Our growers are short of people to carry crates, tools and spray along the rows.
We want a battery-driven, four-wheeled utility robot platform with a rising load deck and a removable spraying set, 40 a year.

1. Carry 185 kg on the deck, spraying set and liquid included.
2. Deck at least 1.3 x 0.9 m, loading height at most 850 mm. Removable guards at least 400 mm high must take a 400 N push at the top.
3. Raise the loaded deck by at least 350 mm in under 40 s, on ground sloping up to 4 degrees, and hold it there without power.
4. Hold at least 130 l of liquid. Mist both sides of a row, each side aimed separately by remote: through 150 degrees sideways, and from 10 degrees below level to 50 above.
5. Loaded, with the deck down: drive at 4 km/h, turn on the spot on soil and asphalt, climb and hold on 12 degrees.
6. In travel order, pass a 1.5 m gateway and stand in a 1.8 m long bay. Ground clearance at least 160 mm.
7. Mass under 450 kg, empty.
8. Charge in place from our 24 V, 30 A lead-acid chargers. One charge must spray out a full tank while driving.
9. Worn batteries must come out with the deck and its load left on.
10. An emergency stop in reach on every side, which holds the machine on a slope without software. A dead machine must be pushable.
11. Outdoor work in rain, dust and mud; electrics to IP54.
12. The maker is a builder of farm machinery with its own cutting, forming, welding, machining, painting and assembly. Foundries, forges, moulders, printers, electronics firms and parts dealers supply it.

The designer's answer:

**Weights and worst loads**

1. My mass target is 345 kg empty, but the pieces add up to about 388 kg, so I size with the heavier figure. With 185 kg on the deck that is 573 kg, or 1,405 N a wheel when all four share it evenly; rough ground, where they do not, is to be tested. I size for a slope of 15 degrees, to have something over the 12 asked.

**Turning between the rows**

2. The wheels do not swivel; the left and right sides run at different speeds. A swivelling 480 x 130 tyre sweeps a circle of 497 mm. Two of those beside a 450 mm frame make 1,444 mm, which leaves 28 mm a side in the gateway. Fixed wheels are 1,072 mm over the tyres. Track and wheelbase are both 940 mm, which eases turning on the spot.

3. Each wheel has its own drive.
   - Climbing: 573 x 9.81 x (sin 15° + 0.1 for soft soil) x 0.24 m / 4 = 121 N m.
   - Turning on asphalt, with friction 0.6: 0.6 x 1,405 x 0.24 = 202 N m.
   - A 2.4 N m motor on a 60:1 gearbox at 90 % gives 130 N m rated, and 250 N m at the controller's 75 A. At 50 rpm it drives 4.5 km/h.

4. The motors stand upright on right-angle gearboxes. An in-line motor of the same 216 mm would reach from the gearbox's inner face, 260 mm off the midline, through the tray under the frame to 44 mm from it.

5. The gearbox's shaft gives only torque; its case passes the wheel's load on to the carrier. Two 6006 bearings, 70 mm apart in a turned housing, carry the wheel. In a turn the outer one sees 1,405 x 107.5/70 + 843 x 240/70 = 5.0 kN, against a static rating of about 8.3 kN.

6. A milled 6061 carrier, 120 x 20 mm, hangs each drive from a pad on the frame. At its lower screws the moment is 1,405 x 0.23 + 843 x 0.385 = 648 N m. With both counterbores taken as through holes that is 116 MPa, about half of yield. Two dowels locate it, one of them in a slot.

**Lifting from a low pack**

7. Two scissor stages with 440 mm legs raise the deck. One stage of such legs would have to stand at 66 degrees for 350 mm of lift, with its feet only 178 mm apart. Two stages reach 395 mm at 35 degrees, with the feet 362 mm apart.

8. A slanted screw actuator pushes the lower inner legs. The start is the hardest point: one radian of leg raises the deck 874 mm for 274 mm of stroke, a ratio of 3.2. About 294 kg then ask 294 x 9.81 x 3.2 = 9.2 kN; the actuator gives 12 kN. Its 135 mm at 4 mm/s take 34 s. The screw locks itself and has a safety nut.

9. The legs are S355, 45 x 15 mm. I estimate a factor of 2 on yield at the start of the lift, still to be tested. On the road four rubber buffers carry the deck.

**A deck for crates or a tank**

10. The deck is a welded grid of 20 x 40 x 1.5 tube under 1.5 mm sheet. Its five lines of cross ribs carry 363 N each; even at mid-span, over 466 mm, that is 24 MPa. Its top is at 742 mm. Its corners are cut off, and a full 1.3 x 0.9 m rectangle would overhang each by 75 mm. Four bolt-on shelves, folded from 4 mm sheet and 78 mm deep, fill it out: the front pair stays on, and the rear pair comes loose, to take the cannons' places when crates are carried. A quarter of the load on a shelf's very tip, 454 N x 78 mm = 35 N m, puts 81 MPa on the sheet between its bolt holes.

11. Four tube rails plug into sockets. If one peg takes the whole 400 N at 441 mm, its 40 x 1.5 tube sees 105 MPa.

12. The tank is rotationally moulded HDPE, one seamless hollow piece. It holds about 150 l brimful, and full it stays within the 185 kg.

13. Two mist cannons stand on the rear corners. Worm gear motors pan them 90 degrees each way and tilt them from -15 to +60. A barrel of about 1.5 kg, centred within 120 mm of its axis, needs 1.8 N m of the 3.5 available. The worms hold without power, and clutches slip at 6 N m when a branch catches.

**Batteries that leave downward**

14. Your chargers settle 24 V and lead-acid; I take two 12 V, 100 Ah blocks in series. Their tops stand at 428 mm and the axle beam's underside at 365 mm, so they cannot slide out at the front. They hang instead on a pan under a hatch in the tray, on four M8 bolts: 67 kg, or 164 N a bolt.

**Stops, cables and hoses**

15. Spring-applied brakes hold 4 x 3.2 x 60 = 768 N m; 15 degrees ask 349 N m. Four stop buttons cut the current to brakes and contactor by wire, and the brakes close. A quarter turn of a knob frees each brake for pushing.

16. Power gear sits in one side cabinet, control gear in the other. Each wheel motor has one hybrid cable. Cables and hoses to the deck hang in loops whose lowest point, 232 mm up, rises by half the lift.

**Making 40 a year**

- Frame, tray, end modules, lift tracks, corner shelves and cabinets: laser-cut, folded sheet. This needs no press tools; bends must leave room for the brake.
- Beams, deck grid, rails and ramps: sawn tube, welded.
- Shafts, hubs and housings: turned. Carriers: milled from one side.
- Cannon shells and pump hood: PA12 powder printing, which allows ribs and vanes inside.
- Steel weldments are powder coated after welding. Stainless shims take up what folding and coating leave between frame, tray and end modules.
- Bought: wheels, gear motors, actuator, batteries, pump, valves, fans, nozzles, switchgear and bearings.

**Assembly**

1. Weld and coat frame, deck, rails and cabinets.
2. Bolt on the cabinet brackets, then the tray with its pump.
3. Fit the actuator and the scissor, built on the bench.
4. Fit end modules, grilles, visor and deck rests.
5. Fit carriers, gear motors with wheel bearings, and hubs.
6. Fit cabinets and harness.
7. Bolt on the deck, then cannons, front shelves, tank and rails.
8. Fit the wheels.
9. Raise the battery pack through the hatch.

To renew the batteries, drive the robot forward onto its two ramps, pull the plug behind the front grille, put a platform jack under the pan and take out the four bolts. Loose blocks could tip with up to 573 kg over someone's arms, so a pair of ramps comes with each robot. They are welded from 40 x 40 x 3 tube, 180 mm high, and tied to each other on the floor at the rear, which leaves the front open for the pack. They rise at 10 degrees to level tops 1,400 mm long, which take all four wheels between raised edges, with stops ahead of the front wheels and chocks behind the rear ones. Even twice a wheel's load, 2,810 N midway between legs 500 mm apart, puts only 34 MPa on a ramp's two rails. A robot that cannot drive needs a pit, or a winch on the ramps.

**Check against the brief**

The model shows the robot with its spraying set on; the ramps and the rear pair of shelves come with it and are not drawn.

1. 185 kg: met in the sums for a load spread over the deck; a load near the deck's edge, and the scissor's strength, are to be tested.
2. Deck 1,450 x 1,000 mm, with its corners cut off, at 742 mm, which meets the 850. A full 1.3 x 0.9 m rectangle overhangs the corners by 75 mm, which the shelves' 78 mm fill out: the size is met with all four on. While the cannons are on, the rear corners stay open. With the tank off, its four stops still stand 52 mm above the deck, so crates cannot stand flat across it. That is a miss: the stops are welded on, and before release they must be bolted on instead, to come off with the tank. The 102 x 166 mm window for its sump then needs a cover, which isn't in the model yet. Rails 460 mm high: met. Push: the peg holds, at 105 MPa of the 235 its steel yields at; the socket welds are to be tested.
3. 395 mm in 34 s, self-locking: met, if the legs prove as strong as estimated. On 4 degrees even a centre of mass at the raised tank's top, 1.6 m up, shifts only 112 mm toward wheels 470 mm away. The deck may rise only on slopes under 5 degrees.
4. About 150 l, 180 degrees of pan, -15 to +60 of tilt: met.
5. 4.5 km/h and the slope: met, as 12 degrees take 104 of 130 N m, though 15 degrees uses 121. Turning on the spot exceeds the rated torque even on soil, at an estimated 140 N m, so it is for short turns only, and on asphalt it scrubs the tyres. To be tested.
6. 1.29 m wide and 1.59 m long with the cannons square to their corners and raised 26 degrees: met. Swung out, they reach further. Clearance is 180 mm under the gearboxes, the lowest point: met.
7. Under 450 kg: met at 388 kg, though that misses my own 345 kg. Before release the pieces must get lighter, or that figure must be corrected.
8. Charging: hours at full rating can overheat a socket and fuse of just the chargers' 30 A, so both are 40 A parts, which run at 75 %, on 6 mm2 leads. A full charge is to be tested. Driving and spraying draw about 1.25 kW; 37 minutes use 0.8 of 2.4 kWh. To be tested.
9. Batteries: met, but only with ramps or a pit. The pack is 275 mm high and the tray's underside 390 mm up on the ramps, so the jack, not chosen yet, must go below 115 mm. Have you a pit for a robot that cannot drive? If not, the ramps need a winch.
10. Stops and brakes: met by the wiring; to be tested on a slope. Pushing a dead machine turns the motors through 60:1, so the force it takes is to be tested too.
11. IP54: doors and cable entries are sealed. Without a rating, the battery connector, terminal fuse, gauge and charging socket would be four gaps, so all four are ordered to IP54. The door latches have no rating yet, and must get the same. To be tested.
12. Shop and suppliers: met, except for the zinc and nickel plating of shafts, hubs, rollers, pivot blocks and other small steel parts. You name no plater, so who does it is an open question to you.

design.py (build123d, millimetres) builds the pieces and their assembly, and ends with product, the parts list, where each made piece names the folder of its shop programs. Its other words: bodies: what moves as one, the first standing still; joins: how the copies of a body hold; joints: a tree, each at 0 in the pose drawn; loops: pins that close a linkage; rolls: how it runs on the floor; cables: drawn only; order: each copy with the way it comes from, and how far; show: about six seconds of the product at work; along: threaded on before the wire is fixed; carries: the load of its use; yearly: how many are made in a year; spec: the ratings, loads, sizes and flows of such a product; drives: what moves each axis; tools: tool points with their payload. Part 1 of 5:

FILE: design.py
"""BUG TTP 600: four-wheel-drive, skid-steered farm carrier with a scissor-lift deck and a spraying set.

X runs along the deck (camera at -X, cannons at +X), Y across it, Z up from the floor.
"""

import math

from build123d import *


# ---------------------------------------------------------------- Standard sizes
PITCH = {3: 0.5, 4: 0.7, 5: 0.8, 6: 1.0, 8: 1.25, 10: 1.5, 12: 1.75}  # ISO 261 coarse threads
CORE = {3: 2.5, 4: 3.3, 5: 4.2, 6: 5.0, 8: 6.8, 10: 8.5, 12: 10.2}  # tap drills
CLEAR = {3: 3.4, 4: 4.5, 5: 5.5, 6: 6.6, 8: 9, 10: 11, 12: 13.5}  # ISO 273 clearance holes
FINE = 1.5  # pitch of the threads of panel nuts and plugs
CLINCH = {6: (8.7, 11, 4), 8: (10.5, 12.7, 5.5)}  # self-clinching nuts: hole, body, height
TAPPING, TAPPING_PILOT = 3.5, 2.7  # screws for plastics
GROMMET_HOLE, SMALL_GROMMET = 20, 10
WIDE_WASHER = (8.4, 24, 2)  # ISO 7093, M8
DOWEL, DOWEL_L, DOWEL_IN, DOWEL_TIGHT, DOWEL_FREE = 8, 20, 12, 7.98, 8.03  # ISO 2338, its pressed length and its two reamed holes
BALL_FIT = 0.01  # interference at ball bearings (M7, k5)
HEX = {5: 8, 6: 10, 8: 13, 10: 16, 12: 18}  # across flats
HEX_HEAD = {6: 4, 8: 5.3, 10: 6.4, 12: 7.5}  # ISO 4017
LOCK_NUT = {5: (4.7, 6.2), 6: (5.2, 7), 8: (6.8, 9.2), 10: (8.4, 11.4)}  # ISO 7040: hexagon, in all
CAP_HEAD = {3: 5.5, 4: 7, 5: 8.5, 6: 10, 8: 13, 10: 16}  # ISO 4762
SINK = {6: 11, 10: 18}  # DIN 974 counterbores
BUTTON_HEAD = {4: (7.6, 2.2), 6: (10.5, 3.3), 8: (14, 4.4)}  # ISO 7380
SHOULDER_SCREW = {12: (10, 16, 18, 8)}  # ISO 7379: thread, its length, head, its height

# ---------------------------------------------------------------- Axles
AXLE_X, AXLE_Z = 470, 240
WHEEL_Y = 470  # the track equals the wheelbase, so that it turns on the spot
TYRE_D, TYRE_W, TYRE_LUGS, LUG_H, LUG_W, LUG_ANGLE = 2 * AXLE_Z, 130, 16, 18, 17, 42
TYRE_RIB_D, TYRE_RIB_R = 372, 2  # the raised ring on each side wall
RIM_D, RIM_SEAT, RIM_W, RIM_DISC, RIM_BOLT_PCD = 260, 228, 100, 6, 176
WHEEL_PCD, WHEEL_BORE = 110, 58  # 4 x 110 wheel pattern, M12

# ---------------------------------------------------------------- Frame and tray
FRAME_L, FRAME_W, FRAME_H, FRAME_FLANGE, FRAME_T, FRAME_Z = 1340, 450, 140, 40, 4, 325
FRAME_Y, FRAME_TOP = FRAME_W / 2, FRAME_Z + FRAME_H
FRAME_FOOT, FRAME_NOTCH_L, FRAME_NOTCH_H = 30, 110, 90  # the lower flange, and the step under each end
FLANGE_BOLT_Y = FRAME_Y - 22
# Tray and end modules are this much wider a side than what they go over. Their bolts are started, the gap that
# folding, welding and coating have left is gauged, and slotted shims of 0.5 to 2.5 are hung on the bolts before these are tightened.
FIT, SHIM_W, SHIM_H, SHIM_SLOT = 1.5, 32, 26, 11
BEAM, BEAM_WALL, BEAM_R, BEAM_Z, RAM_BEAM_X = 60, 4, 6, 395, 250  # between the webs: at each axle, and for the lift's actuator
LOOP_W, LOOP_H, LOOP_BAR = 44, 30, 6  # weld-on loops that cables are tied to
PLATE_T = 8  # ram hangers, yoke lugs and battery stops
TIE, TIE_WALL, TIE_R = FRAME_H - FRAME_NOTCH_H, 2, 4  # the tube across each end
TIP_W, TIP_H, TIP_T, TIP_R, TIP_CAP, TIP_FOOT = 50, 120, 6, 8, 85, 55  # the brackets on the frame's four tips
TIP_Y, TIP_TOP, TIP_BOLT_Z = FRAME_Y - TIP_W / 2, FRAME_TOP + TIP_T, 440
TRAY_L, TRAY_H, TRAY_T, TRAY_Z = 1354, 150, 2.5, 210
TRAY_Y, FLOOR_Z = FRAME_Y + FIT + TRAY_T, TRAY_Z + TRAY_T
TRAY_END_L, TRAY_END_H, TRAY_LIP = 120, 86, 65
WALL_HOLE_X, WALL_HOLE_Z = 95, 46
SLOT_L, SLOT_W, SLOT_PITCH, SLOT_ROW, SLOT_ROWS = 70, 14, 120, 50, 8
DRAIN_D, DRAIN_PITCH, DRAIN_Y, DRAINS = 18, 40, 203, 33  # a row of holes along each wall
STRIP_L, STRIP_H, STRIP_T, STRIP_Z, STRIP_PITCH = 1104, 26, 4, 347, 170
STRIP_BOLTS_X = [k * STRIP_PITCH for k in range(-3, 4)]
ANGLE_H, ANGLE_T, ANGLE_FOOT, ANGLE_WING = 150, 3, 36, 70
SIDE_L, SIDE_H, SIDE_T, SIDE_BAR, SIDE_LUG, SIDE_NOSE, SIDE_SWEEP = 240, 108, 3, 28, 40, 22, 65  # the open bracket on the left side
SIDE_X, SIDE_Z, SIDE_SPACER, SIDE_PITCH = -372, TRAY_Z + TRAY_H + SIDE_T - SIDE_H, 20, 57
SIDE_HOLES = [(85 + k * SIDE_PITCH, SIDE_BAR / 2) for k in range(3)] + [(SIDE_L - SIDE_BAR / 2, 48)]

# ---------------------------------------------------------------- End modules, grilles and visor
MODULE_X, MODULE_D, MODULE_H, MODULE_T = 560, 132, 400, 3
FACE_H, WING_Y, CHEEK_TOP = 280, 350, 70
FACE_X, MODULE_Y = MODULE_X + MODULE_D, TRAY_Y + FIT
TIP_X = FACE_X - MODULE_T - FIT
WINDOW_W, WINDOW_H = 280, 220
CHEEK_BOLTS_X, FACE_HOLE_Y = (600, 650), 186
CHEEK_PITCH, PACKER_H, PACKER_T = CHEEK_BOLTS_X[1] - CHEEK_BOLTS_X[0], 36, TRAY_Y - FRAME_Y
TRAY_BOLTS_Z, CHEEK_BOLT_Z, CHEEK_EYES_Z = (238, 274), 435, (540, 565)
WING_HOLES_Y, WING_HOLES_Z, WING_BOLTS_Z = (285, 330), (230, 295, 360), (360, 415, 468)
WING_SLOT_Y, WING_SLOT_Z, WING_SLOT_L, WING_SLOT_W = 258, 282, 96, 18
GRILLE_W, GRILLE_TIPS, GRILLE_H, GRILLE_T, GRILLE_Z = 300, 384, 230, 3, TRAY_Z + FACE_H / 2
GRILLE_HOLE, GRILLE_HOLES, GRILLE_PITCH = 20, (7, 6), (36, 33)
KNOB_Y, KNOB_D, KNOB_STUD = 168, 44, 11
VISOR_X, VISOR_D, VISOR_T, VISOR_LIP, VISOR_ARCH, VISOR_LEAN = -672, 150, 2.5, 20, 116, 20
VISOR_HOLE, VISOR_PITCH, VISOR_BOLTS_X = 11, 16, (615, 650)
CAMERA_AT, CAMERA_D, CAMERA_STEM = 90, 40, 16
REST_W, REST_H, REST_T, REST_R, REST_LUG, REST_BUFFER = 45, 88, 6, 8, 42, 27  # the tabs on the cheeks, which the lowered deck rests on

# ---------------------------------------------------------------- Wheel drives (stations are distances outward from the gearbox's middle)
DRIVE_PAD_L, DRIVE_PAD_H, DRIVE_PAD_T, DRIVE_PAD_Z = 100, 80, 15, 410
DRIVE_BOLTS, DRIVE_DOWELS = [(x, y) for x in (-32, 32) for y in (-25, 25)], [(-16, 0), (16, 0)]  # about the pad's middle
CARRIER_W, CARRIER_T, CARRIER_R, CARRIER_ENDS, CARRIER_SEAT, DOWEL_SLOT = 120, 20, 15, (-60, 220), 8, 10
GEARBOX_ENDS, GEARBOX_H, GEARBOX_CORE, GEARBOX_FACE, RIB_H, RIB_T, RIB_PITCH = (-86, 58), 120, 32, 43, 9, 6, 17
FLANGE_D, FLANGE_PCD, SPIGOT_D, SPIGOT_L = 102, 85, 70, 3  # side flanges of a size 050 gearbox, M8
FLANGE_SCREWS, REGISTER_DEEP = 4, SPIGOT_L + 1
GEARBOX_Y = FRAME_Y + DRIVE_PAD_T + CARRIER_T + GEARBOX_FACE
HOLLOW_D, HOLLOW_BORE, CROWN_D, CROWN_W = 40, 25, 72, 24  # its output shaft and the wheel on it
KEY_L, KEY_W, KEY_H, KEY_IN, KEY_PLAY = 70, 8, 7, 4, 0.3  # parallel key DIN 6885 A
MOTOR_X, MOTOR_FOOT, MOTOR_W, MOTOR_R, MOTOR_FLANGE_T, MOTOR_BOLT = -50, 90, 80, 10, 8, 31
MOTOR_BODY, MOTOR_BAND, MOTOR_WAIST, MOTOR_H, MOTOR_CAP_R = 135, 30, 6, 216, 26
RELEASE_D, RELEASE_IN, RELEASE_KNOB, RELEASE_TURN = 8, 30, 32, 90  # the brake's hand release, on top of the cap
PLUG_AT, PLUG_THREAD, PLUG_SQUARE, PLUG_ENGAGED, PLUG_L = 191, 32, 36, (8, 17), 65  # hybrid connector M32
WHEEL_AT = WHEEL_Y - GEARBOX_Y
HUB_FACE = WHEEL_AT - RIM_DISC / 2
HUB_D, HUB_T, HUB_BORE, HUB_SEAT, HUB_SCREWS, HUB_PCD, HUB_CAP_H, HUB_CAP_IN = 136, 12, 20, 5.5, 8, 50, 9, 6
SHAFT_FACE, SHAFT_FLANGE, SHAFT_FLANGE_T, SHAFT_PILOT_L, SHAFT_LAND = HUB_FACE - HUB_T, 63, 14, 5, 36
WHEEL_BEARING, WHEEL_CLIP, WHEEL_SHIM_D = (30, 55, 13), (28.6, 1.6, 1.5), 37  # ball bearing 6006; DIN 471 groove, slot and ring
HOUSING_D, HOUSING_FLANGE_T, HOUSING_END = 68, 14, SHAFT_FACE - SHAFT_FLANGE_T - 2
WHEEL_BEARINGS_AT = (GEARBOX_FACE + 10, HOUSING_END - WHEEL_BEARING[2])

# ---------------------------------------------------------------- Scissor lift
LEG_L, LEG_W, LEG_T, STAGE_H = 440, 45, 15, 52.5
LEG_ANGLE = math.degrees(math.asin(STAGE_H / LEG_L))
SPAN = math.sqrt(LEG_L**2 - STAGE_H**2) / 2
TRACK_L, TRACK_H, TRACK_FLANGE, TRACK_T = 520, 62, 38, 6
ROLLER_D, ROLLER_W, ROLLER_Y = 48, 16, 196  # the lower rollers bear up against the top flange with 2 kN
PIVOT_RISE = TRACK_T + ROLLER_D / 2
BASE_PIVOT_Z = FRAME_TOP + PIVOT_RISE
TOP_PIVOT_Z = BASE_PIVOT_Z + 2 * STAGE_H
LIFT_TOP = TOP_PIVOT_Z + PIVOT_RISE
TRACK_BOLTS_X = (-246, -100, 100, 246)
SKIRT_L, SKIRT_H, SKIRT_T, SKIRT_R, SKIRT_GAP = 600, 80, 2.5, 40, 2  # the rounded shell of the pack: two halves round each pair of tracks
SKIRT_SLOTS, SKIRT_BRIDGE, SKIRT_BRIDGE_X = [(PIVOT_RISE, 16), (60, 8)], 40, 160  # height and width of each slot; the lower one passes the blocks' screws
CLEAT_W, CLEAT_H, CLEAT_T, CLEAT_SCREWS = 50, 60, 3, [(0, 20), (0, 42)]
SKIRT_SCREWS = [(-SKIRT_BRIDGE_X, PIVOT_RISE), (SKIRT_BRIDGE_X, PIVOT_RISE), *CLEAT_SCREWS]
PIN_D, PIN_BODY, PIN_PRESS, PIN_RUN, BUSH_D = 16, 20, 16.04, 15.96, 18
CLIP_GROOVE, CLIP_SLOT = 15.2, 1.1  # DIN 471, 16 x 1
INNER_Y = 149
OUTER_Y = INNER_Y + LEG_T + 1
LEG_BUSH_L, END_BUSH_L = 17, 17
SHIM_D, SHIM_T = 22, 1  # DIN 988; chosen from 0.2 to 1.5 at assembly, for 0.1 to 0.3 of end play
SHORT_SHIM_Y, LONG_SHIM_Y, PIN_NOSE = OUTER_Y - 1 + LEG_BUSH_L, ROLLER_Y + ROLLER_W, 2
SHORT_CLIP_Y, LONG_CLIP_Y = SHORT_SHIM_Y + SHIM_T, LONG_SHIM_Y + SHIM_T
BLOCK_L, BLOCK_H, BLOCK_T, BLOCK_BOLT = 70, 35, 20, 24
BLOCK_Y = FRAME_Y - TRACK_T - BLOCK_T
PROP_L, PROP_PARKED = 80, 100
YOKE, YOKE_WALL, YOKE_AT, YOKE_PIN, FORK_GAP, LIFT_EYE = 40, 5, 135, (60, 25), 34, 12.3  # tube and pin, along the leg from its middle
LIFT_STROKE, LIFT_RAM_SLOPE = 135, 65
# The actuator: pins apart when drawn in, pin hole, rod and eyes, tube, motor, its length, gearbox length, neck, motor's axis
LIFT_RAM = dict(closed=335, pin=12.2, eye=33, tube=50, motor=60, can=115, gear=55, neck=32, motor_at=(0, -60))
CRANK_AT, CRANK_HEX = (0, -75), 6  # its hand drive, which a hex key reaches through a slot of the tray
BUFFER_D, BUFFER_H, BUFFER_X = 30, 20, CHEEK_BOLTS_X[0]
YOKE_X = (YOKE_PIN[0] * 2 * SPAN - YOKE_PIN[1] * STAGE_H) / LEG_L
YOKE_Z = BASE_PIVOT_Z + STAGE_H / 2 + (YOKE_PIN[0] * STAGE_H + YOKE_PIN[1] * 2 * SPAN) / LEG_L
HANGER_X = YOKE_X + LIFT_RAM["closed"] * math.cos(math.radians(LIFT_RAM_SLOPE))
HANGER_Z = YOKE_Z - LIFT_RAM["closed"] * math.sin(math.radians(LIFT_RAM_SLOPE))

# ---------------------------------------------------------------- Deck and rails
DECK_L, DECK_W, DECK_CUT_X, DECK_CUT_Y, DECK_RIM_H, DECK_RIM_T = 1450, 1000, 240, 220, 50, 4
GRID_X, GRID_Y, GRID_W, GRID_H, GRID_WALL = 222, 238, 20, 40, 1.5
PANEL_T, PANEL_LAP, RIM_LAP = 1.5, 5, 3  # the panels lie on the grid and the rim; the channels between them drain over the rim
BEARER_L, BEARER_H, BEARER_T, BEARER_FOOT, BEARER_Y = 1240, 70, 3, 46, 233  # two angles under the grid, which lie on the upper tracks
BEARER_SLOT, BEARER_PITCH, BEARER_HOLE = (90, 36), 172, 11  # the wide holes take up 1.5 of welding each way
BEARER_GUSSET_H, BEARER_GUSSET_TIP, BEARER_GUSSET_CLIP = BEARER_H + GRID_H - GRID_WALL, 12, 6
GRID_LOW = LIFT_TOP + BEARER_H
GRID_Z = GRID_LOW + GRID_H
BOX_PLATE_X, BOX_PLATE_Z, BOX_PLATE_H, BOX_Y, BOX_BOLT = 398, 669, 50, 70, 35  # between the bearers, for valves and junction box
DECK_Z = GRID_Z + PANEL_T
INSIDE_X, INSIDE_Y = DECK_L / 2 - DECK_RIM_T, DECK_W / 2 - DECK_RIM_T
CORNER_ANGLE = math.degrees(math.atan2(DECK_CUT_X, DECK_CUT_Y))  # of a corner face's normal, from X
SHELF_L, SHELF_W, SHELF_TIP = 78, 190, 28  # bolted on the corner faces, they fill the deck out to 1300 x 900
TAB_W, TAB_H, TAB_Z = 45, 80, 665
TAB_HOLE, COCK_Y = 22.3, 110  # the tabs under the rim carry 22 mm stop buttons, the tank's cock and the antenna's socket
GUSSET_H = 40
RAIL_D, RAIL_WALL, RAIL_H, RAIL_CUT, SIDE_RAIL_L, END_RAIL_L = 40, 1.5, 420, 120, 920, 560
RAIL_Z, COPE_BACK, COPE_D = DECK_Z + RAIL_D / 2, 8, RAIL_D + 0.1
SIDE_PEG_X, END_PEG_Y, PEG_DROP = 287, 172, 72
RIM_HOLES = (-36, 36)  # a pair at each peg
SOCKET, SOCKET_WALL, SOCKET_PIN, PEG_PIN = 45, 2, 8.5, 9.5
SOCKET_H, SOCKET_Z, PEG_NOTCH = DECK_RIM_H, GRID_Z - DECK_RIM_H / 2, 44
SOCKET_GUSSET_L, SOCKET_GUSSET_W, SOCKET_GUSSET_HORN = SIDE_PEG_X - GRID_X, 75, 16
ANTENNA_D, ANTENNA_STUD, ANTENNA_IN, ANTENNA_Y = 40, 10, 42, -23  # on a tab on top of the rear rail
COAX_THREAD, COAX_ENGAGED, COAX_RISE, COAX_REACH = 16, (5, 13), 26, 22  # N connectors, 5/8-24

# ---------------------------------------------------------------- Tank
TANK_TIERS = [(720, 440, 100), (950, 540, 160), (720, 440, 100), (480, 330, 100)]  # length, width, height, from the foot up
TANK_WALL, TANK_CORNER, TANK_EDGE, TANK_ROOT = 5, 24, 14, 6
TANK_H, TANK_SHOULDER = sum(tier[2] for tier in TANK_TIERS), TANK_TIERS[0][2] + TANK_TIERS[1][2]
MOUTH_D, LID_D, LID_RING_D, LID_BORE, LID_THREAD, LID_PITCH, LID_ENGAGED = 130, 150, 172, 110, 140, 4, 16
SUMP_L, SUMP_W, SUMP_H, SUMP_AT = 70, 104, 24, (301, 118)
SUMP_WINDOW, SUMP_WINDOW_AT = (102, 166), (SUMP_AT[0], 103)  # passes the sump and its fittings through the deck
OUTLET_AT, LEVEL_AT = [(SUMP_AT[0], SUMP_AT[1] + y) for y in (22, -22)]
OUTLET_HOLE, ELBOW_DROP, ELBOW_L, LEVEL_L = 16, 16, 26, 36
TANK_STOP_L, TANK_STOP_H, TANK_STOP_T, TANK_STOP_NOTCH = 330, 52, 4, 28
TANK_GAP, PAD_L, PAD_H, PAD_T, PAD_AT = 10, 100, 30, 12, 100  # sponge pads take up 1 % on the moulding and its growth in the sun

# ---------------------------------------------------------------- Cannons
BRACKET_W, BRACKET_H, BRACKET_T, BRACKET_LIP = 118, 152, 6, 28
BRACKET_L, PAN_AT = 165, 140
BRACKET_BOLTS, BRACKET_BOLT_Z = (-36, -12, 12, 36), 25
BRACKET_Z = GRID_Z - DECK_RIM_H
# Worm gear motors: end of the gearbox past the shaft, its corner radius, tapped holes, shaft ends
PAN_MOTOR = dict(end=18, corner=3, holes=[(x, y) for x in (-35, 13) for y in (-15, 15)], out=15, back=0)
TILT_MOTOR = dict(end=15, corner=8, holes=[(x, y) for x in (-22, 7) for y in (-13, 13)], out=20, back=20)
WORM_L, WORM_W, WORM_H, WORM_CAN, WORM_CAN_L, WORM_SHAFT, WORM_FLAT = 58, 40, 33, 31.5, 44, 8, 7
PAN_BEARING, PAN_GROOVE = (15, 35, 15.9), 14.3  # double-row ball bearing 3202 and circlip DIN 471, 15 x 1
PAN_HOUSING_D, PAN_HOUSING_H, PAN_SCREWS = 72, 18, [(x, y) for x in (-15, 15) for y in (-26, 26)]
PAN_HUB_D, PAN_HUB_T, PAN_HUB_NOSE, PAN_HUB_PLAY = PAN_HOUSING_D, 8, 2.6, 0.04
PAN_HUB_SCREWS = [(x, side * y) for x, y in ((14, 27), (29, 9)) for side in (-1, 1)]  # under the pedestal
PEDESTAL_L, PEDESTAL_W, PEDESTAL_H, PEDESTAL_FLOOR, TOWER_R, TOWER_W = 73, 97, 80, 10, 25, 40
PEDESTAL_RISE, PEDESTAL_AHEAD, PEDESTAL_DRAIN = 30, 44, (-26, 38)  # it stands ahead of the pan axis, so that the drum swings past the rails
TOWER_SCREWS = [(-25, 85), (25, 85)]
TILT_Z, TILT, TILT_RANGE, PAN_RANGE = 112, 26, (-15, 60), 90
SHELL, DRUM_D, DRUM_L, CONE_D, CONE_END, NOSE_D, MOUTH, CANNON_L = 3, 170, 110, 160, 220, 124, 50, 340
TRUNNION_X, TRUNNION_Z, CHEEK_T = 102, 140, 8
TILT_PLATE, TILT_PLATE_END, TILT_PLATE_T, SET_SCREW_L = 32, 11, 8, 10
TILT_PLATE_SCREWS = [(-15, -11), (-15, 11)]
BULKHEAD_T, FAN_D, FAN_L, FAN_PCD, FAN_WHEEL, FAN_EYE, NOZZLE_D = 12, 126, 46, 144, 104, 72, 14

# ---------------------------------------------------------------- Cabinets, batteries and pump
CABINET_W, CABINET_H, CABINET_D, CABINET_R, CABINET_T, CABINET_Y, CABINET_Z = 250, 390, 150, 15, 1.5, 245, 395
HOOD_H, CABINET_LIP, GASKET_T, GASKET_SQUEEZE, DOOR_D, DOOR_STEP = 80, 22, 6, 2, 12, 12
DOOR_AT = CABINET_D + CABINET_T + GASKET_T - GASKET_SQUEEZE
DOOR_FACE = DOOR_AT + DOOR_D + 3 * CABINET_T
LATCHES, LATCH_HOLE = [(86, -68), (86, 68)], 19.2
SWITCH_AT, SWITCH_HOLE, GAUGE_AT, GAUGE_HOLE = (-35, 105), 22.3, (-35, -40), (45, 26)
HINGE_D, HINGE_L, HINGE_PIN, HINGES_Y = 10, 50, 6, (-140, 140)
E_CLIP = (4, 9, 0.7)  # DIN 6799: groove, outside, thickness
E_CLIP_AT = HINGE_L / 2 + 0.3
CABINET_SCREWS = [(x, y) for x in (-85, 85) for y in (-10, 50)]
ENTRY_H, ENTRY_PITCH, HAT_Y = 58, 17.5, 20
ENTRY_W, ENTRY_AT = {"control": 95, "power": 130}, {"control": (-15, -127), "power": (0, HAT_Y)}  # the left one lies behind the tray's wall
ENTRIES = {  # each cable's column and row in its cabinet's entry plate, and its diameter
    "control": {
        "contactor": (-2, -1, 5), "brakes": (-1, -1, 5), "pump": (1, -1, 6), "deck": (2, -1, 9),
        "service plus": (-2, 0, 5), "service minus": (-1, 0, 5), "driver plus": (0, 0, 5), "stops": (1, 0, 6), "cannons": (2, 0, 9),
        "camera": (-2, 1, 5), "bus": (-1, 1, 5), "driver minus": (0, 1, 5), "antenna": (1, 1, 4), "lift": (2, 1, 8),
    },
    "power": {
        "rear right": (-3, -1, 14), "rear left": (-2, -1, 14), "service minus": (-1, -1, 5), "service plus": (0, -1, 5), "contactor": (1, -1, 5), "front left": (2, -1, 14), "front right": (3, -1, 14),
        "driver minus": (-1, 0, 5), "driver plus": (0, 0, 5), "bus": (1, 0, 5), "brakes": (-3, 1, 5), "battery minus": (-1, 1, 13), "battery plus": (0, 1, 13),
    },
}
HAT_W, HAT_L, HAT_H, HAT_T, HAT_BOLTS = 210, 300, 96, 3, [(x, y) for x in (-134, 134) for y in (-25, 25)]
GEAR_PLATE_W, GEAR_PLATE_H, GEAR_PLATE_T = 200, 338, 6
GEAR_AT = CABINET_T + GEAR_PLATE_T
# Switchgear on the two plates: width, height, depth and middle of each
CONTROLLER, CONTROLLERS_AT = (92, 86, 45), [(-50, 112), (50, 112)]
ISOLATOR, ISOLATOR_AT = (54, 66, 62), (71, -95)
CONTACTOR, CONTACTOR_AT = (54, 66, 62), (13, -95)
FUSE, FUSE_AT = (80, 112, 36), (-58, -95)
COMPUTER, COMPUTER_AT = (74, 112, 46), (-39, -18)
DRIVER, DRIVER_AT = (74, 112, 36), (39, -18)
EAR, EAR_T = 11, 2.5
BOARD_L, BOARD_W, BOARD_T, BOARD_AT, BOARD_RISE = 190, 100, 1.6, (0, 114), 8
BOARD_HOLES = [(x * (BOARD_L / 2 - 5), y * (BOARD_W / 2 - 5)) for x in (-1, 1) for y in (-1, 1)]
BOARD_TERMINALS = {"pump": -76, "supply": -57, "contactor": -29, "brakes": -5, "stops": 19, "deck": 53, "key": 42, "link": 64}
BOARD_UPPER_ROW = ("key", "link")
BATTERY_L, BATTERY_W, BATTERY_H, BATTERY_LID, BATTERY_VENT, BATTERY_X, BATTERY_Y = 330, 172, 205, 24, 10, -235, 93
TERMINAL_X, TERMINAL_Y, TERMINAL_D, TERMINAL_H, TERMINAL_IN = 135, 42, 24, 6, 10
LUG_T, LUG_L, LUG_D, TERMINAL_FUSE_L = 3, 35, 16, 30
LUG_TURN, LEAD_DROP, LEAD_Z = 60, 42, 320  # plus and minus point aside, and their leads bend down behind the front axle beam and pass under it
CLAMP_W, CLAMP_H, CLAMP_WALL, CLAMP_BAR = 40, 20, 2, 340  # the T that holds the batteries down
CLAMP_STEM = 205  # it ends over the batteries, so that it goes down with them
MAT_T, CLAMP_BOLT, CLAMP_ROD, CLAMP_ROD_OUT, CLAMP_PAD_AT = 3, 90, 275, 12, 25
SLEEVE_D, SLEEVE_L = 12, BATTERY_H + BATTERY_VENT - 0.5  # on the clamp's rods
BATTERY_PLAY, BATTERY_STOP_L, BATTERY_STOP_H = 3, 200, 20
POCKET_X, POCKET_Y = BATTERY_L / 2 + BATTERY_PLAY, BATTERY_Y + BATTERY_W / 2 + BATTERY_PLAY
BATTERY_PAN_T, BATTERY_PAN_LIP, BATTERY_PAN_Y = 3, 30, 222  # it carries them, and is bolted under a hatch in the tray's floor
BATTERY_PAN_BOLTS = [(x, y) for x in (-140, 140) for y in (-209, 209)]
BATTERY_PAN_LIP_L, BATTERY_PAN_LEAD_IN = 426, 10  # the lips are the pan's beams, and reach from bolt to bolt
HATCH_L, HATCH_W, HATCH_R = 2 * (POCKET_X + BATTERY_PAN_T + 2), 2 * (POCKET_Y + 1), 3  # its edges guide the batteries on their way
HATCH_LIP_W, HATCH_LIP_GAP = 12, 1  # notches that locate the pan by its lips
HATCH_STOP_GAP, HATCH_LEADS, HATCH_LEADS_Y = 5, (50, 150), -95  # notches for the stops with their welds, and for fuse and leads
PACK_Y = -12  # the pair stands to the left, which leaves a lane for the harness on the right
CLAMP_RODS = [(x, PACK_Y) for x in (-CLAMP_BOLT, CLAMP_BOLT)]
BATTERY_Z = TRAY_Z + MAT_T
# The 350 A battery connector lies on the tray behind the front grille; each half reaches so far from their middle
CONNECTOR_AT, CONNECTOR_L, CONNECTOR_W, CONNECTOR_H, CONNECTOR_POLES = (-600, 32), 92, 70, 33, 35
CONNECTOR_BOLTS, POLE_W, POLE_L = [(0, 18), (0, 68)], 22, 30
PUMP_X, PUMP_Y, PUMP_AXIS, PUMP_PORT = 575, -75, 52, 22
PUMP_FEET = [(x, y) for x in (-32, 32) for y in (-25, 25)]
# The pump's red hood: height, half width, closed end and corner cut of its three sections
PUMP_HOOD = [(0, 60, -85, 12), (110, 75, -100, 45), (235, 26, -60, 8)]
PUMP_HOOD_MOUTH, PUMP_HOOD_BOSS, PUMP_HOOD_SCREWS = 65, 16, [(-52, 25), (52, 25), (0, -77)]
VALVE, JUNCTION = (92, 36, 34), (96, 44, 42)
JUNCTION_SOCKETS = [(x, y) for y in (11, -11) for x in (-21, -7, 7, 21)]


# ================================================================ Drawing aids
def round_about(d, count, start=0):
    """Points spaced evenly on a circle."""
    return [(d / 2 * math.cos(math.radians(a)), d / 2 * math.sin(math.radians(a))) for a in (start + 360 * k / count for k in range(count))]


def either(values):
    return [side * v for side in (-1, 1) for v in values]


def rod(d, z0, z1, mode=Mode.ADD, at=(0, 0)):
    with Locations((*at, (z0 + z1) / 2)):
        Cylinder(d / 2, abs(z1 - z0), mode=mode)


def block(x0, x1, y0, y1, z0, z1, mode=Mode.ADD):
    with Locations(((x0 + x1) / 2, (y0 + y1) / 2, (z0 + z1) / 2)):
        Box(abs(x1 - x0), abs(y1 - y0), abs(z1 - z0), mode=mode)


def drill(plane, points, d, depth=None):
    with Locations(plane), Locations(*points):
        Hole(d / 2, depth)


def tap(plane, points, size, depth):
    """Blind threads, drilled three pitches deeper."""
    drill(plane, points, size, depth)
    drill(plane, points, CORE[size], depth + 3 * PITCH[size])


def round_off(sketch, points, radius):
    for point in points:
        fillet(sketch.vertices().sort_by_distance(Vector(point))[0], radius)


def folded(line, thickness, radius=None):
    """Section of a folded sheet; the metal lies to the left of the line."""
    points, radius = [Vector(p) for p in line], radius or thickness
    ways = [(b - a).normalized() for a, b in zip(points, points[1:])]
    lefts = [Vector(-way.Y, way.X) for way in ways]
    mitres = [lefts[0], *[(a + b) / (1 + a.dot(b)) for a, b in zip(lefts, lefts[1:])], lefts[-1]]
    other = [p + m * thickness for p, m in zip(points, mitres)]
    with BuildSketch() as section:
        Polygon(*points, *other[::-1], align=None)
        for k in range(1, len(points) - 1):
            inner, outer = (other[k], points[k]) if ways[k - 1].cross(ways[k]).Z > 0 else (points[k], other[k])
            round_off(section, [inner], radius)
            round_off(section, [outer], radius + thickness)
    return section.sketch


def stepped(start, outside, inside=None, edge=0.5):
    """Half section of a turned piece from z = start: (diameter, z where it ends) outside and inside, outer corners chamfered."""

    def chain(steps):
        return [Vector(d / 2, z) for (d, end), begin in zip(steps, [start] + [s[1] for s in steps]) for z in (begin, end)]

    corners, points = chain(outside) + chain(inside or [(0, outside[-1][1])])[::-1], []
    for before, corner, after in zip(corners[-1:] + corners, corners, corners[1:] + corners[:1]):
        a, b = before - corner, after - corner
        broken = corner.X > 0 and b.cross(a).Z > 0 and min(a.length, b.length) > 2 * edge > 0
        points += [corner + a.normalized() * edge, corner + b.normalized() * edge] if broken else [corner]
    with BuildSketch(Plane.XZ) as section:
        Polygon(*points, align=None)
    return section.sketch


def d_shape(d, across):
    """A shaft's section with one flat, toward +x."""
    with BuildSketch() as section:
        Circle(d / 2)
        with Locations((across, 0)):
            Rectangle(d, d, mode=Mode.SUBTRACT)
    return section.sketch


def eyed(eye, radius, corners):
    """A lug: straight sides from the corners, tangent to a round end."""

    def touch(corner, side):
        away = Vector(corner) - Vector(eye)
        return Vector(eye) + away.normalized().rotate(Axis.Z, side * math.degrees(math.acos(radius / away.length))) * radius

    first, last = touch(corners[0], -1), touch(corners[-1], 1)
    with BuildSketch() as outline:
        with BuildLine():
            sides = Polyline(first, *corners, last)
            TangentArc(last, first, tangent=sides % 1)
        make_face()
    return outline.sketch


def box_tube(width, height, wall, radius, length):
    """Along X, about its middle."""
    with BuildPart() as tube:
        with BuildSketch(Plane.YZ):
            RectangleRounded(width, height, radius)
            if radius > wall:
                RectangleRounded(width - 2 * wall, height - 2 * wall, radius - wall, mode=Mode.SUBTRACT)
            else:
                Rectangle(width - 2 * wall, height - 2 * wall, mode=Mode.SUBTRACT)
        extrude(amount=length / 2, both=True)
    return tube.part


def turned(start, outside, inside=None, edge=0.5):
    with BuildPart() as piece:
        revolve(stepped(start, outside, inside, edge), axis=Axis.Z)
    return piece.part


# ================================================================ Frame and tray
FRAME_NUTS = [(x, STRIP_Z) for x in STRIP_BOLTS_X] + [(x, CHEEK_BOLT_Z) for x in either(CHEEK_BOLTS_X)]


def make_frame_side():
    """A channel, open toward +y, with its web's outer face on y = 0."""
    with BuildPart() as side:
        section = folded([(FRAME_FLANGE, FRAME_H), (0, FRAME_H), (0, 0), (FRAME_FOOT, 0)], FRAME_T)
        extrude(Plane.YZ * section, amount=FRAME_L / 2, both=True)
        with BuildSketch(Plane.XZ):
            with Locations(*[(x, 0) for x in either([FRAME_L / 2])]):
                RectangleRounded(2 * FRAME_NOTCH_L, 2 * FRAME_NOTCH_H, 8)
        extrude(amount=-FRAME_FLANGE, mode=Mode.SUBTRACT)
        web, flange = Plane.XZ.shift_origin((0, 0, -FRAME_Z)), Plane.XY.offset(FRAME_H)
        drill(web, FRAME_NUTS, CLINCH[8][0], FRAME_T)
        drill(web, [(x, CABINET_Z + HAT_Y + z) for x, z in HAT_BOLTS], CLEAR[8], FRAME_T)
        drill(flange, [(x, FRAME_Y - FLANGE_BOLT_Y) for x in TRACK_BOLTS_X], CLEAR[8], FRAME_T)
        drill(flange, [(x, FRAME_Y - TIP_Y) for x in either(VISOR_BOLTS_X)], CLEAR[8], FRAME_T)
    return side.part


def make_frame_side_right():
    with BuildPart() as side:
        add(make_frame_side())
        with BuildSketch(Plane.XZ):
            with Locations((0, CABINET_Z + HAT_Y - FRAME_Z)):
                RectangleRounded(ENTRY_W["power"] + 40, ENTRY_H + 6, 12)  # cable way to the power cabinet
        extrude(amount=-FRAME_T, mode=Mode.SUBTRACT)
    return side.part


BEAM_L, TIE_L = FRAME_W - 2 * FRAME_T, FRAME_W - 2 * FRAME_FLANGE


def make_cross_beam():
    return box_tube(BEAM, BEAM, BEAM_WALL, BEAM_R, BEAM_L)


def make_drive_pad():
    """Welded on the web, in front of a beam's end; a drive's carrier is dowelled and screwed to it."""
    with BuildPart() as pad:
        block(-DRIVE_PAD_L / 2, DRIVE_PAD_L / 2, -DRIVE_PAD_H / 2, DRIVE_PAD_H / 2, 0, DRIVE_PAD_T)
        drill(Plane.XY, DRIVE_BOLTS, 10)
        drill(Plane.XY, DRIVE_DOWELS, DOWEL_TIGHT)
    return pad.part


def make_tip_bracket():
    """Wraps a tip of the frame and backs the end module's face, which is at +x; the origin lies on its upper outer edge."""
    with BuildPart() as tip:
        extrude(Plane.XZ * folded([(-TIP_FOOT, -TIP_H), (0, -TIP_H), (0, 0), (-TIP_CAP, 0)], TIP_T, TIP_R), amount=TIP_W / 2, both=True)
        fillet([edge for edge in tip.edges().filter_by(Axis.Z) if edge.center().X < -TIP_FOOT + 1], 4)
        drill(Plane.YZ, [(0, TIP_BOLT_Z - TIP_TOP)], CLINCH[8][0], TIP_T)
        drill(Plane.XY, [(x - TIP_X, 0) for x in VISOR_BOLTS_X], 6, TIP_T)
    return tip.part


def make_tip_gusset():
    """Stands on a tip bracket's foot and reaches up to the frame; the origin is the inner corner of that foot."""
    height, reach, heel = TIP_H - 2 * TIP_T - TIE, TIP_X - TIP_T - FRAME_L / 2 + TIE, TIP_FOOT - TIP_T - 12
    with BuildPart() as gusset:
        with BuildSketch():
            with BuildLine():
                Polyline((-reach, height), (0, height), (0, TIP_R), (-TIP_R, 0), (-heel, 0))
                RadiusArc((-heel, 0), (-reach, height), 1.5 * height)
            make_face()
        extrude(amount=FRAME_T / 2, both=True)
    return gusset.part


def make_frame_packer():
    """Brings the frame out to the tray's width, behind a cheek."""
    with BuildPart() as packer:
        with BuildSketch():
            RectangleRounded(CHEEK_PITCH + PACKER_H, PACKER_H, 4)
        extrude(amount=PACKER_T)
        drill(Plane.XY, [(x, 0) for x in either([CHEEK_PITCH / 2])], CLEAR[8])
    return packer.part


def shim_plate(width, above, below, bolts):
    """Hangs on bolts at y = 0, by slots that are open toward -y."""
    with BuildPart() as shim:
        with BuildSketch():
            with Locations((0, (above - below) / 2)):
                RectangleRounded(width, above + below, 3)
            with Locations(*[(x, -below) for x in bolts]):
                SlotCenterToCenter(2 * below, SHIM_SLOT, rotation=90, mode=Mode.SUBTRACT)
        extrude(amount=FIT)
    return shim.part


def make_slotted_shim():
    return shim_plate(SHIM_W, SHIM_H / 2, SHIM_H / 2, [0])


def make_cheek_shim():
    return shim_plate(CHEEK_PITCH + PACKER_H, PACKER_H / 2, CHEEK_BOLT_Z - TRAY_BOLTS_Z[0] + PACKER_H / 2, either([CHEEK_PITCH / 2]))


def make_frame_end():
    """Ties the ends of the two frame sides, from flange to flange."""
    return box_tube(TIE, TIE, TIE_WALL, TIE_R, TIE_L)


def make_cable_loop():
    with BuildPart() as loop:
        with BuildSketch():
            RectangleRounded(LOOP_W + 2 * LOOP_BAR, 2 * (LOOP_H + LOOP_BAR), 2 * LOOP_BAR)
            RectangleRounded(LOOP_W, 2 * LOOP_H, LOOP_BAR, mode=Mode.SUBTRACT)
            Rectangle(2 * LOOP_W, 2 * LOOP_H, align=(Align.CENTER, Align.MIN), mode=Mode.INTERSECT)
        extrude(amount=FRAME_T / 2, both=True)
    return loop.part


def make_ram_hanger():
    """Hangs on a cross beam."""
    x, z, half = RAM_BEAM_X - HANGER_X, BEAM_Z - HANGER_Z, BEAM / 2 + 12
    with BuildPart() as hanger:
        with BuildSketch() as outline:
            corners = [(x, 10), (x + half, z - half), (x + half, z + half), (x - half, z + half), (x - half, z - half), (28, 42)]
            add(eyed((0, 0), 20, corners))
            round_off(outline, corners[:5], 12)
            with Locations((x, z)):
                RectangleRounded(BEAM + 0.4, BEAM + 0.4, BEAM_R, mode=Mode.SUBTRACT)
        extrude(amount=PLATE_T / 2, both=True)
        drill(Plane.XY, [(0, 0)], LIFT_EYE)
    return hanger.part


TRAY_NUTS = [(x, z) for x in either(CHEEK_BOLTS_X) for z in TRAY_BOLTS_Z]
HATCH_NUTS = [(BATTERY_X + x, y) for x, y in BATTERY_PAN_BOLTS]
FLOOR_SLOTS = [((k + row % 2 / 2) * SLOT_PITCH, (row - (SLOT_ROWS - 1) / 2) * SLOT_ROW) for row in range(SLOT_ROWS) for k in range(-5, 6 - row % 2)]
HATCH = [  # middle, length and width of the opening and of its notches
    ((BATTERY_X, PACK_Y), HATCH_L, HATCH_W),
    *[((BATTERY_X + x, 0), HATCH_LIP_W, BATTERY_PAN_LIP_L + 2 * HATCH_LIP_GAP) for x in either([(HATCH_L - HATCH_LIP_W) / 2])],
    ((BATTERY_X, PACK_Y), BATTERY_STOP_L + 2 * HATCH_STOP_GAP, 2 * (POCKET_Y + PLATE_T + HATCH_STOP_GAP)),
    ((BATTERY_X - HATCH_L / 2, HATCH_LEADS_Y), *HATCH_LEADS),
]


def clear_of(openings, length, width, bolts, cut_outs=()):
    """Those openings that leave room round each bolt, and a web beside each cut-out."""
    kept = [(bolt, 2 * HEX[8], 2 * HEX[8]) for bolt in bolts] + [(middle, a + 4 * TRAY_T, b + 4 * TRAY_T) for middle, a, b in cut_outs]
    return [(x, y) for x, y in openings if all(abs(x - u) > (length + a) / 2 or abs(y - v) > (width + b) / 2 for (u, v), a, b in kept)]


def make_tray():
    end, floor = TRAY_L / 2, TRAY_L / 2 - 9
    drains = [((k - (DRAINS - 1) / 2) * DRAIN_PITCH, y) for y in either([DRAIN_Y]) for k in range(DRAINS)]
    left, (entry_x, entry_y) = Plane.XZ.offset(TRAY_Y), ENTRY_AT["control"]
    with BuildPart() as tray:
        section = folded([(-TRAY_Y, TRAY_H), (-TRAY_Y, 0), (TRAY_Y, 0), (TRAY_Y, TRAY_H)], TRAY_T)
        extrude(Plane.YZ * section, amount=floor, both=True)
        for side in (-1, 1):
            block(side * (end - TRAY_END_L), side * end, -TRAY_Y, TRAY_Y, TRAY_END_H, TRAY_H, Mode.SUBTRACT)
        for sx, sy in ((1, -1), (-1, 1), (1, 1), (-1, -1)):
            lip = [(sx * floor, sy * TRAY_Y), (sx * end, sy * TRAY_Y), (sx * end, sy * (TRAY_Y - TRAY_LIP))]
            extrude(Plane.XY.offset(14) * folded(lip[:: -sx * sy], TRAY_T), amount=TRAY_END_H - 14, dir=(0, 0, 1))
        with BuildSketch() as openings:
            for middle, length, width in HATCH:  # the batteries go out through it; the floor's slots run on in their pan
                with Locations(middle):
                    Rectangle(length, width)
            fillet(openings.vertices(), HATCH_R)
            with Locations(*clear_of(FLOOR_SLOTS, SLOT_L, SLOT_W, HATCH_NUTS, HATCH)):
                SlotOverall(SLOT_L, SLOT_W)
            with Locations(*clear_of(drains, DRAIN_D, DRAIN_D, HATCH_NUTS, HATCH)):
                Circle(DRAIN_D / 2)
        extrude(amount=TRAY_T, mode=Mode.SUBTRACT)
        drill(Plane.YZ, [(y, z - TRAY_Z) for y in either([FACE_HOLE_Y]) for z in TRAY_BOLTS_Z], CLEAR[8])
        for wall in [Plane.XZ.offset(y) for y in either([TRAY_Y])]:
            drill(wall, [(x, STRIP_Z - TRAY_Z) for x in STRIP_BOLTS_X] + [(x, WALL_HOLE_Z) for x in either([WALL_HOLE_X])], CLEAR[8], TRAY_T)
            drill(wall, [(x, z - TRAY_Z) for x, z in TRAY_NUTS], CLINCH[8][0], TRAY_T)
        drill(left, [(SIDE_X + x, SIDE_Z + z - TRAY_Z) for x, z in SIDE_HOLES], CLEAR[6], TRAY_T)
        with BuildSketch(left):
            with Locations((entry_x, CABINET_Z + entry_y - TRAY_Z)):
                RectangleRounded(ENTRY_W["control"], ENTRY_H, 10)  # cable way to the control cabinet
        extrude(amount=-TRAY_T, mode=Mode.SUBTRACT)
        drill(Plane.XY, HATCH_NUTS, CLINCH[8][0], TRAY_T)
        drill(Plane.XY, [(PUMP_X + x, PUMP_Y + y) for x, y in PUMP_HOOD_SCREWS], TAPPING + 0.4, TRAY_T)
        drill(Plane.XY, [(PUMP_X + x, PUMP_Y + y) for x, y in PUMP_FEET] + [Vector(CONNECTOR_AT) + bolt for bolt in CONNECTOR_BOLTS], CLEAR[6], TRAY_T)
    return tray.part


def make_tray_strip():
    with BuildPart() as strip:
        with BuildSketch():
            SlotOverall(STRIP_L, STRIP_H)
        extrude(amount=STRIP_T)
        drill(Plane.XY, [(x, 0) for x in STRIP_BOLTS_X], CLEAR[8])
    return strip.part


def corner_angle(hand):
    """Ties a strip to a wing; its heel is the z axis, and z = 0 the strip's lower edge."""
    with BuildPart() as angle:
        extrude(folded([(-hand * ANGLE_FOOT, 0), (0, 0), (0, ANGLE_WING)][::hand], ANGLE_T), amount=ANGLE_H, dir=(0, 0, 1))
        drill(Plane.YZ, [(WING_HOLES_Y[0] - TRAY_Y - STRIP_T, z - STRIP_Z + STRIP_H / 2) for z in WING_BOLTS_Z], CLEAR[8], ANGLE_T)
    return angle.part


def make_corner_angle_right():
    return corner_angle(1)


def make_corner_angle_left():
    with BuildPart() as angle:
        mirror(corner_angle(1), about=Plane.YZ)
    return angle.part

def make_side_bracket():
    """An open frame for lashing and hooking things on. Its two lugs lie on the left strip; z = 0 is its back, and its front end is at x = 0."""
    top, rail, sill = SIDE_H - 12, SIDE_H - 12 - SIDE_BAR, SIDE_NOSE + SIDE_BAR
    with BuildPart() as bracket:
        section = folded([(SIDE_H - SIDE_T, -SIDE_SPACER - TRAY_T), (SIDE_H - SIDE_T, 0), (0, 0)][::-1], SIDE_T)
        extrude(Plane.YZ * section, amount=SIDE_L, dir=(1, 0, 0))
        with BuildSketch() as outline:
            lugs = [(SIDE_L, SIDE_H), (SIDE_L - SIDE_LUG, SIDE_H), (SIDE_L - SIDE_LUG, top), (SIDE_LUG, top), (SIDE_LUG, SIDE_H), (0, SIDE_H)]
            Polygon((0, rail), (SIDE_NOSE, rail), (SIDE_NOSE, 0), (SIDE_L, 0), *lugs, align=None)
            round_off(outline, [(SIDE_NOSE, 0)], SIDE_SWEEP)
            round_off(outline, [(SIDE_L, 0)], 20)
            round_off(outline, [(0, rail), *lugs[2:4]], 4)
        with BuildSketch() as window:
            corners = [(sill, SIDE_BAR), (SIDE_L - SIDE_BAR, SIDE_BAR), (SIDE_L - SIDE_BAR, rail + 6), (sill, rail + 6)]
            Polygon(*corners, align=None)
            round_off(window, corners[:1], SIDE_SWEEP - SIDE_BAR)
            round_off(window, corners[1:], 5)
        extrude(outline.sketch - window.sketch, amount=2 * SIDE_SPACER, both=True, mode=Mode.INTERSECT)
        drill(Plane.XY, SIDE_HOLES, CLEAR[6])
    return bracket.part


def make_battery_mat():
    with BuildPart() as mat:
        with BuildSketch():
            RectangleRounded(BATTERY_L, 2 * BATTERY_Y + BATTERY_W, 8)
        extrude(amount=MAT_T)
        drill(Plane.XY, [(x, 0) for x in either([CLAMP_BOLT])], CLEAR[8])
    return mat.part


def make_battery_pan():
    """Its top is z = 0, and lies under the tray's floor. The two lips stand in the hatch; they stiffen it and stop the batteries lengthwise."""
    web = POCKET_X - 3 * BATTERY_PAN_T
    slots = [(x - BATTERY_X, y) for x, y in FLOOR_SLOTS if abs(x - BATTERY_X) + SLOT_L / 2 < web and abs(y - PACK_Y) + SLOT_W < POCKET_Y]
    with BuildPart() as pan:
        lips = folded([(POCKET_X, BATTERY_PAN_LIP), (POCKET_X, 0), (-POCKET_X, 0), (-POCKET_X, BATTERY_PAN_LIP)], BATTERY_PAN_T)
        extrude(Plane.XZ * lips, amount=BATTERY_PAN_LIP_L / 2, both=True)
        fillet(pan.edges().filter_by(Axis.X).group_by(Axis.Z)[-1], BATTERY_PAN_LEAD_IN)
        with BuildSketch():
            RectangleRounded(2 * web, 2 * BATTERY_PAN_Y, 8)
        extrude(amount=-BATTERY_PAN_T)
        with BuildSketch():
            with Locations(*clear_of(slots, SLOT_L, SLOT_W, CLAMP_RODS)):
                SlotOverall(SLOT_L, SLOT_W)
        extrude(amount=-BATTERY_PAN_T, mode=Mode.SUBTRACT)
        drill(Plane.XY, BATTERY_PAN_BOLTS + CLAMP_RODS, CLEAR[8])
    return pan.part


def make_battery_stop():
    with BuildPart() as stop:
        with BuildSketch() as outline:
            Rectangle(BATTERY_STOP_L, BATTERY_STOP_H, align=(Align.CENTER, Align.MIN))
            round_off(outline, [(x, BATTERY_STOP_H) for x in either([BATTERY_STOP_L / 2])], 6)
        extrude(amount=PLATE_T / 2, both=True)
    return stop.part


def make_clamp_bar():
    """The cross bar of the T; it lies on both batteries' vent covers."""
    with BuildPart() as bar:
        add(box_tube(CLAMP_W, CLAMP_H, CLAMP_WALL, CLAMP_WALL, CLAMP_BAR))
        drill(Plane.XY, [(0, 0)], CLEAR[8])
    return bar.part


STEM_HOLE = 2 * CLAMP_BOLT - (CLAMP_W + CLAMP_STEM) / 2


def make_clamp_stem():
    """The stem of the T, over the gap between the batteries; its end at -x meets the cross bar."""
    with BuildPart() as stem:
        add(box_tube(CLAMP_W, CLAMP_H, CLAMP_WALL, CLAMP_WALL, CLAMP_STEM))
        drill(Plane.XY, [(STEM_HOLE, 0)], CLEAR[8])
    return stem.part


def make_pump_hood():
    """Keeps what drips from the deck off the pump's motor; it is open below and toward +y, and the pump's foot is the origin."""

    def shell(wall):
        sections = []
        for z, half, end, cut in PUMP_HOOD:
            x, y, c = half - wall, end + wall, cut - 0.6 * wall
            with BuildSketch(Plane.XY.offset(z - wall * (z == PUMP_HOOD[-1][0]))) as section:
                Polygon((-x, PUMP_HOOD_MOUTH), (-x, y + c), (c - x, y), (x - c, y), (x, y + c), (x, PUMP_HOOD_MOUTH), align=None)
            sections.append(section.sketch)
        return sections

    with BuildPart() as hood:
        loft(shell(0), ruled=True)
        loft(shell(SHELL), ruled=True, mode=Mode.SUBTRACT)
        for point in PUMP_HOOD_SCREWS:
            rod(PUMP_HOOD_BOSS - 1, 0, PUMP_HOOD_BOSS, at=point)
        drill(Plane.XY, PUMP_HOOD_SCREWS, TAPPING_PILOT, PUMP_HOOD_BOSS)
    return hood.part


# ================================================================ End modules, grilles and visor
def make_end_module():
    """Two wings, two cheeks and the face, folded from one sheet; x = 0 is the wings' back."""
    inner = MODULE_D - MODULE_T
    with BuildPart() as module:
        line = [(0, WING_Y), (0, MODULE_Y), (inner, MODULE_Y), (inner, -MODULE_Y), (0, -MODULE_Y), (0, -WING_Y)]
        extrude(folded(line, MODULE_T), amount=MODULE_H, dir=(0, 0, 1))
        with BuildSketch(Plane.XZ) as cheek:
            Polygon((-1, 0), (MODULE_D + 1, 0), (MODULE_D + 1, FACE_H), (inner - 6, FACE_H), (CHEEK_TOP, MODULE_H), (-1, MODULE_H), align=None)
            round_off(cheek, [(CHEEK_TOP, MODULE_H)], 45)
        extrude(amount=WING_Y, both=True, mode=Mode.INTERSECT)
        with BuildSketch(Plane.YZ.offset(-1)) as front:
            Rectangle(2 * WING_Y, MODULE_H, align=(Align.CENTER, Align.MIN))
            round_off(front, [(y, MODULE_H) for y in either([WING_Y])], 55)
            round_off(front, [(y, 0) for y in either([WING_Y])], 5)
            with Locations((0, FACE_H / 2)):
                Rectangle(WINDOW_W, WINDOW_H, mode=Mode.SUBTRACT)
            with Locations(*[(y, WING_SLOT_Z - TRAY_Z) for y in either([WING_SLOT_Y])]):
                RectangleRounded(WING_SLOT_W, WING_SLOT_L, 3, mode=Mode.SUBTRACT)
        extrude(amount=MODULE_D + 2, mode=Mode.INTERSECT)
        wing = {(y, z) for y in either(WING_HOLES_Y) for z in WING_HOLES_Z} | {(y, z) for y in either(WING_HOLES_Y[:1]) for z in WING_BOLTS_Z}
        drill(Plane.YZ, [(y, z - TRAY_Z) for y, z in sorted(wing)], CLEAR[8])
        drill(Plane.YZ, [(y, GRILLE_Z - TRAY_Z) for y in either([KNOB_Y])], CLINCH[6][0])
        drill(Plane.YZ, [(y, z - TRAY_Z) for y in either([FACE_HOLE_Y]) for z in (*TRAY_BOLTS_Z, CHEEK_BOLT_Z + 30)], CLEAR[8])
        drill(Plane.YZ, [(y, TIP_BOLT_Z - TRAY_Z) for y in either([TIP_Y])], CLEAR[8])
        cheek_holes = [(x, z) for x in CHEEK_BOLTS_X for z in (*TRAY_BOLTS_Z, CHEEK_BOLT_Z)] + [(CHEEK_BOLTS_X[0], z) for z in CHEEK_EYES_Z]
        for side in (-1, 1):
            drill(Plane.XZ.offset(side * MODULE_Y), [(x - MODULE_X, z - TRAY_Z) for x, z in cheek_holes], CLEAR[8], MODULE_T)
    return module.part


def make_grille():
    """Covers an end module's window, and comes off with its two knobs."""
    with BuildPart() as grille:
        with BuildSketch() as outline:
            half = [(GRILLE_W / 2, -GRILLE_H / 2), (GRILLE_TIPS / 2, 0), (GRILLE_W / 2, GRILLE_H / 2)]
            Polygon(*half, *[(-x, y) for x, y in half[::-1]], align=None)
            fillet(outline.vertices(), 14)
            with GridLocations(*GRILLE_PITCH, *GRILLE_HOLES):
                Circle(GRILLE_HOLE / 2, mode=Mode.SUBTRACT)
        extrude(amount=GRILLE_T)
        drill(Plane.XY, [(x, 0) for x in either([KNOB_Y])], CLEAR[6])
    return grille.part


VISOR_FACE = Plane.YZ.rotated((0, -VISOR_LEAN, 0))  # the arch's outer face: y up along it, z toward the shelf


def make_visor():
    """A perforated shelf on the front tips, with a perforated arch that leans forward from its edge; their fold is the y axis."""
    chord, fold, count = FRAME_Y - 10, 14, 12
    radius = (chord**2 + (VISOR_ARCH - fold) ** 2) / (2 * (VISOR_ARCH - fold))
    columns, screws = [VISOR_PITCH * j for j in range(-count, count + 1)], [(-x - VISOR_X, y) for x in VISOR_BOLTS_X for y in either([TIP_Y])]
    shelf = [(22 + VISOR_PITCH * i, y) for i in range(8) for y in columns]
    arch = [(y, 22 + VISOR_PITCH * i) for i in range(6) for y in columns]
    top = VISOR_FACE.y_dir * (VISOR_ARCH + 1)
    with BuildPart() as visor:
        extrude(Plane.XZ * folded([(top.X, top.Z), (0, 0), (VISOR_D, 0)], VISOR_T), amount=chord, both=True)
        with BuildSketch(VISOR_FACE):
            with BuildLine():
                Polyline((chord, fold), (chord, 2 * VISOR_ARCH), (-chord, 2 * VISOR_ARCH), (-chord, fold))
                ThreePointArc((-chord, fold), (0, VISOR_ARCH), (chord, fold))
            make_face()
        extrude(amount=VISOR_T, mode=Mode.SUBTRACT)
        lips = folded([(-FRAME_Y, VISOR_LIP), (-FRAME_Y, 0), (FRAME_Y, 0), (FRAME_Y, VISOR_LIP)], VISOR_T)
        extrude(Plane.YZ.offset(10) * lips, amount=VISOR_D - 10, dir=(1, 0, 0))
        drill(Plane.XY, [p for p in shelf if all(math.dist(p, screw) > VISOR_PITCH for screw in screws)], VISOR_HOLE, VISOR_T)
        inside = [(y, z) for y, z in arch if math.hypot(y, z - VISOR_ARCH + radius) < radius - VISOR_HOLE]
        drill(VISOR_FACE, [p for p in inside if math.dist(p, (0, CAMERA_AT)) > CAMERA_D * 0.7], VISOR_HOLE, VISOR_T)
        drill(VISOR_FACE, [(0, CAMERA_AT)], CAMERA_STEM + 0.2, VISOR_T)
        drill(Plane.XY, screws, CLEAR[6], VISOR_T)
    return visor.part


REST_TOP = LIFT_TOP - BUFFER_H


def make_deck_rest():
    """A tab on a cheek, which is z = 0; its lug, whose top is y = 0, carries a buffer."""
    with BuildPart() as rest:
        extrude(Plane.YZ * folded([(-REST_H, 0), (0, 0), (0, REST_LUG)], REST_T, REST_R), amount=REST_W / 2, both=True)
        fillet(rest.edges().filter_by(Axis.Z).group_by(Axis.Y)[0] + rest.edges().filter_by(Axis.Y).group_by(Axis.Z)[-1], 4)
        drill(Plane.XY, [(0, z - REST_TOP) for z in CHEEK_EYES_Z], CLEAR[8], REST_T)
        drill(Plane.XZ, [(0, REST_BUFFER)], 8, REST_T)
    return rest.part


# ================================================================ Wheel drive, along z
FLANGE_HOLES, HUB_HOLES = round_about(FLANGE_PCD, FLANGE_SCREWS, 45), round_about(HUB_PCD, HUB_SCREWS, 22.5)
CARRIER_BOLTS, CARRIER_DOWELS = [[(DRIVE_PAD_Z - AXLE_Z + y, -x) for x, y in points] for points in (DRIVE_BOLTS, DRIVE_DOWELS)]


def make_drive_carrier():
    """Hangs from a pad, with x upward from the axle, and the gearbox on z = 0. One dowel places it, and the other clocks it in a slot."""
    low, high = CARRIER_ENDS
    with BuildPart() as carrier:
        slab(high - low, CARRIER_W, CARRIER_R, -CARRIER_T, 0, at=((low + high) / 2, 0))
        drill(Plane.XY, [(0, 0)], SPIGOT_D, REGISTER_DEEP)
        chamfer(carrier.faces().sort_by(Axis.Z)[-1].inner_wires()[0].edges(), 0.5)
        drill(Plane.XY, FLANGE_HOLES, 8)
        with Locations(*CARRIER_BOLTS):
            CounterBoreHole(CLEAR[10] / 2, SINK[10] / 2, CARRIER_T - CARRIER_SEAT)
        drill(Plane.XY, CARRIER_DOWELS[:1], DOWEL_FREE)
        with BuildSketch():
            with Locations(CARRIER_DOWELS[1]):
                SlotOverall(DOWEL_SLOT, DOWEL_FREE, rotation=90)
        extrude(amount=-CARRIER_T, mode=Mode.SUBTRACT)
    return carrier.part
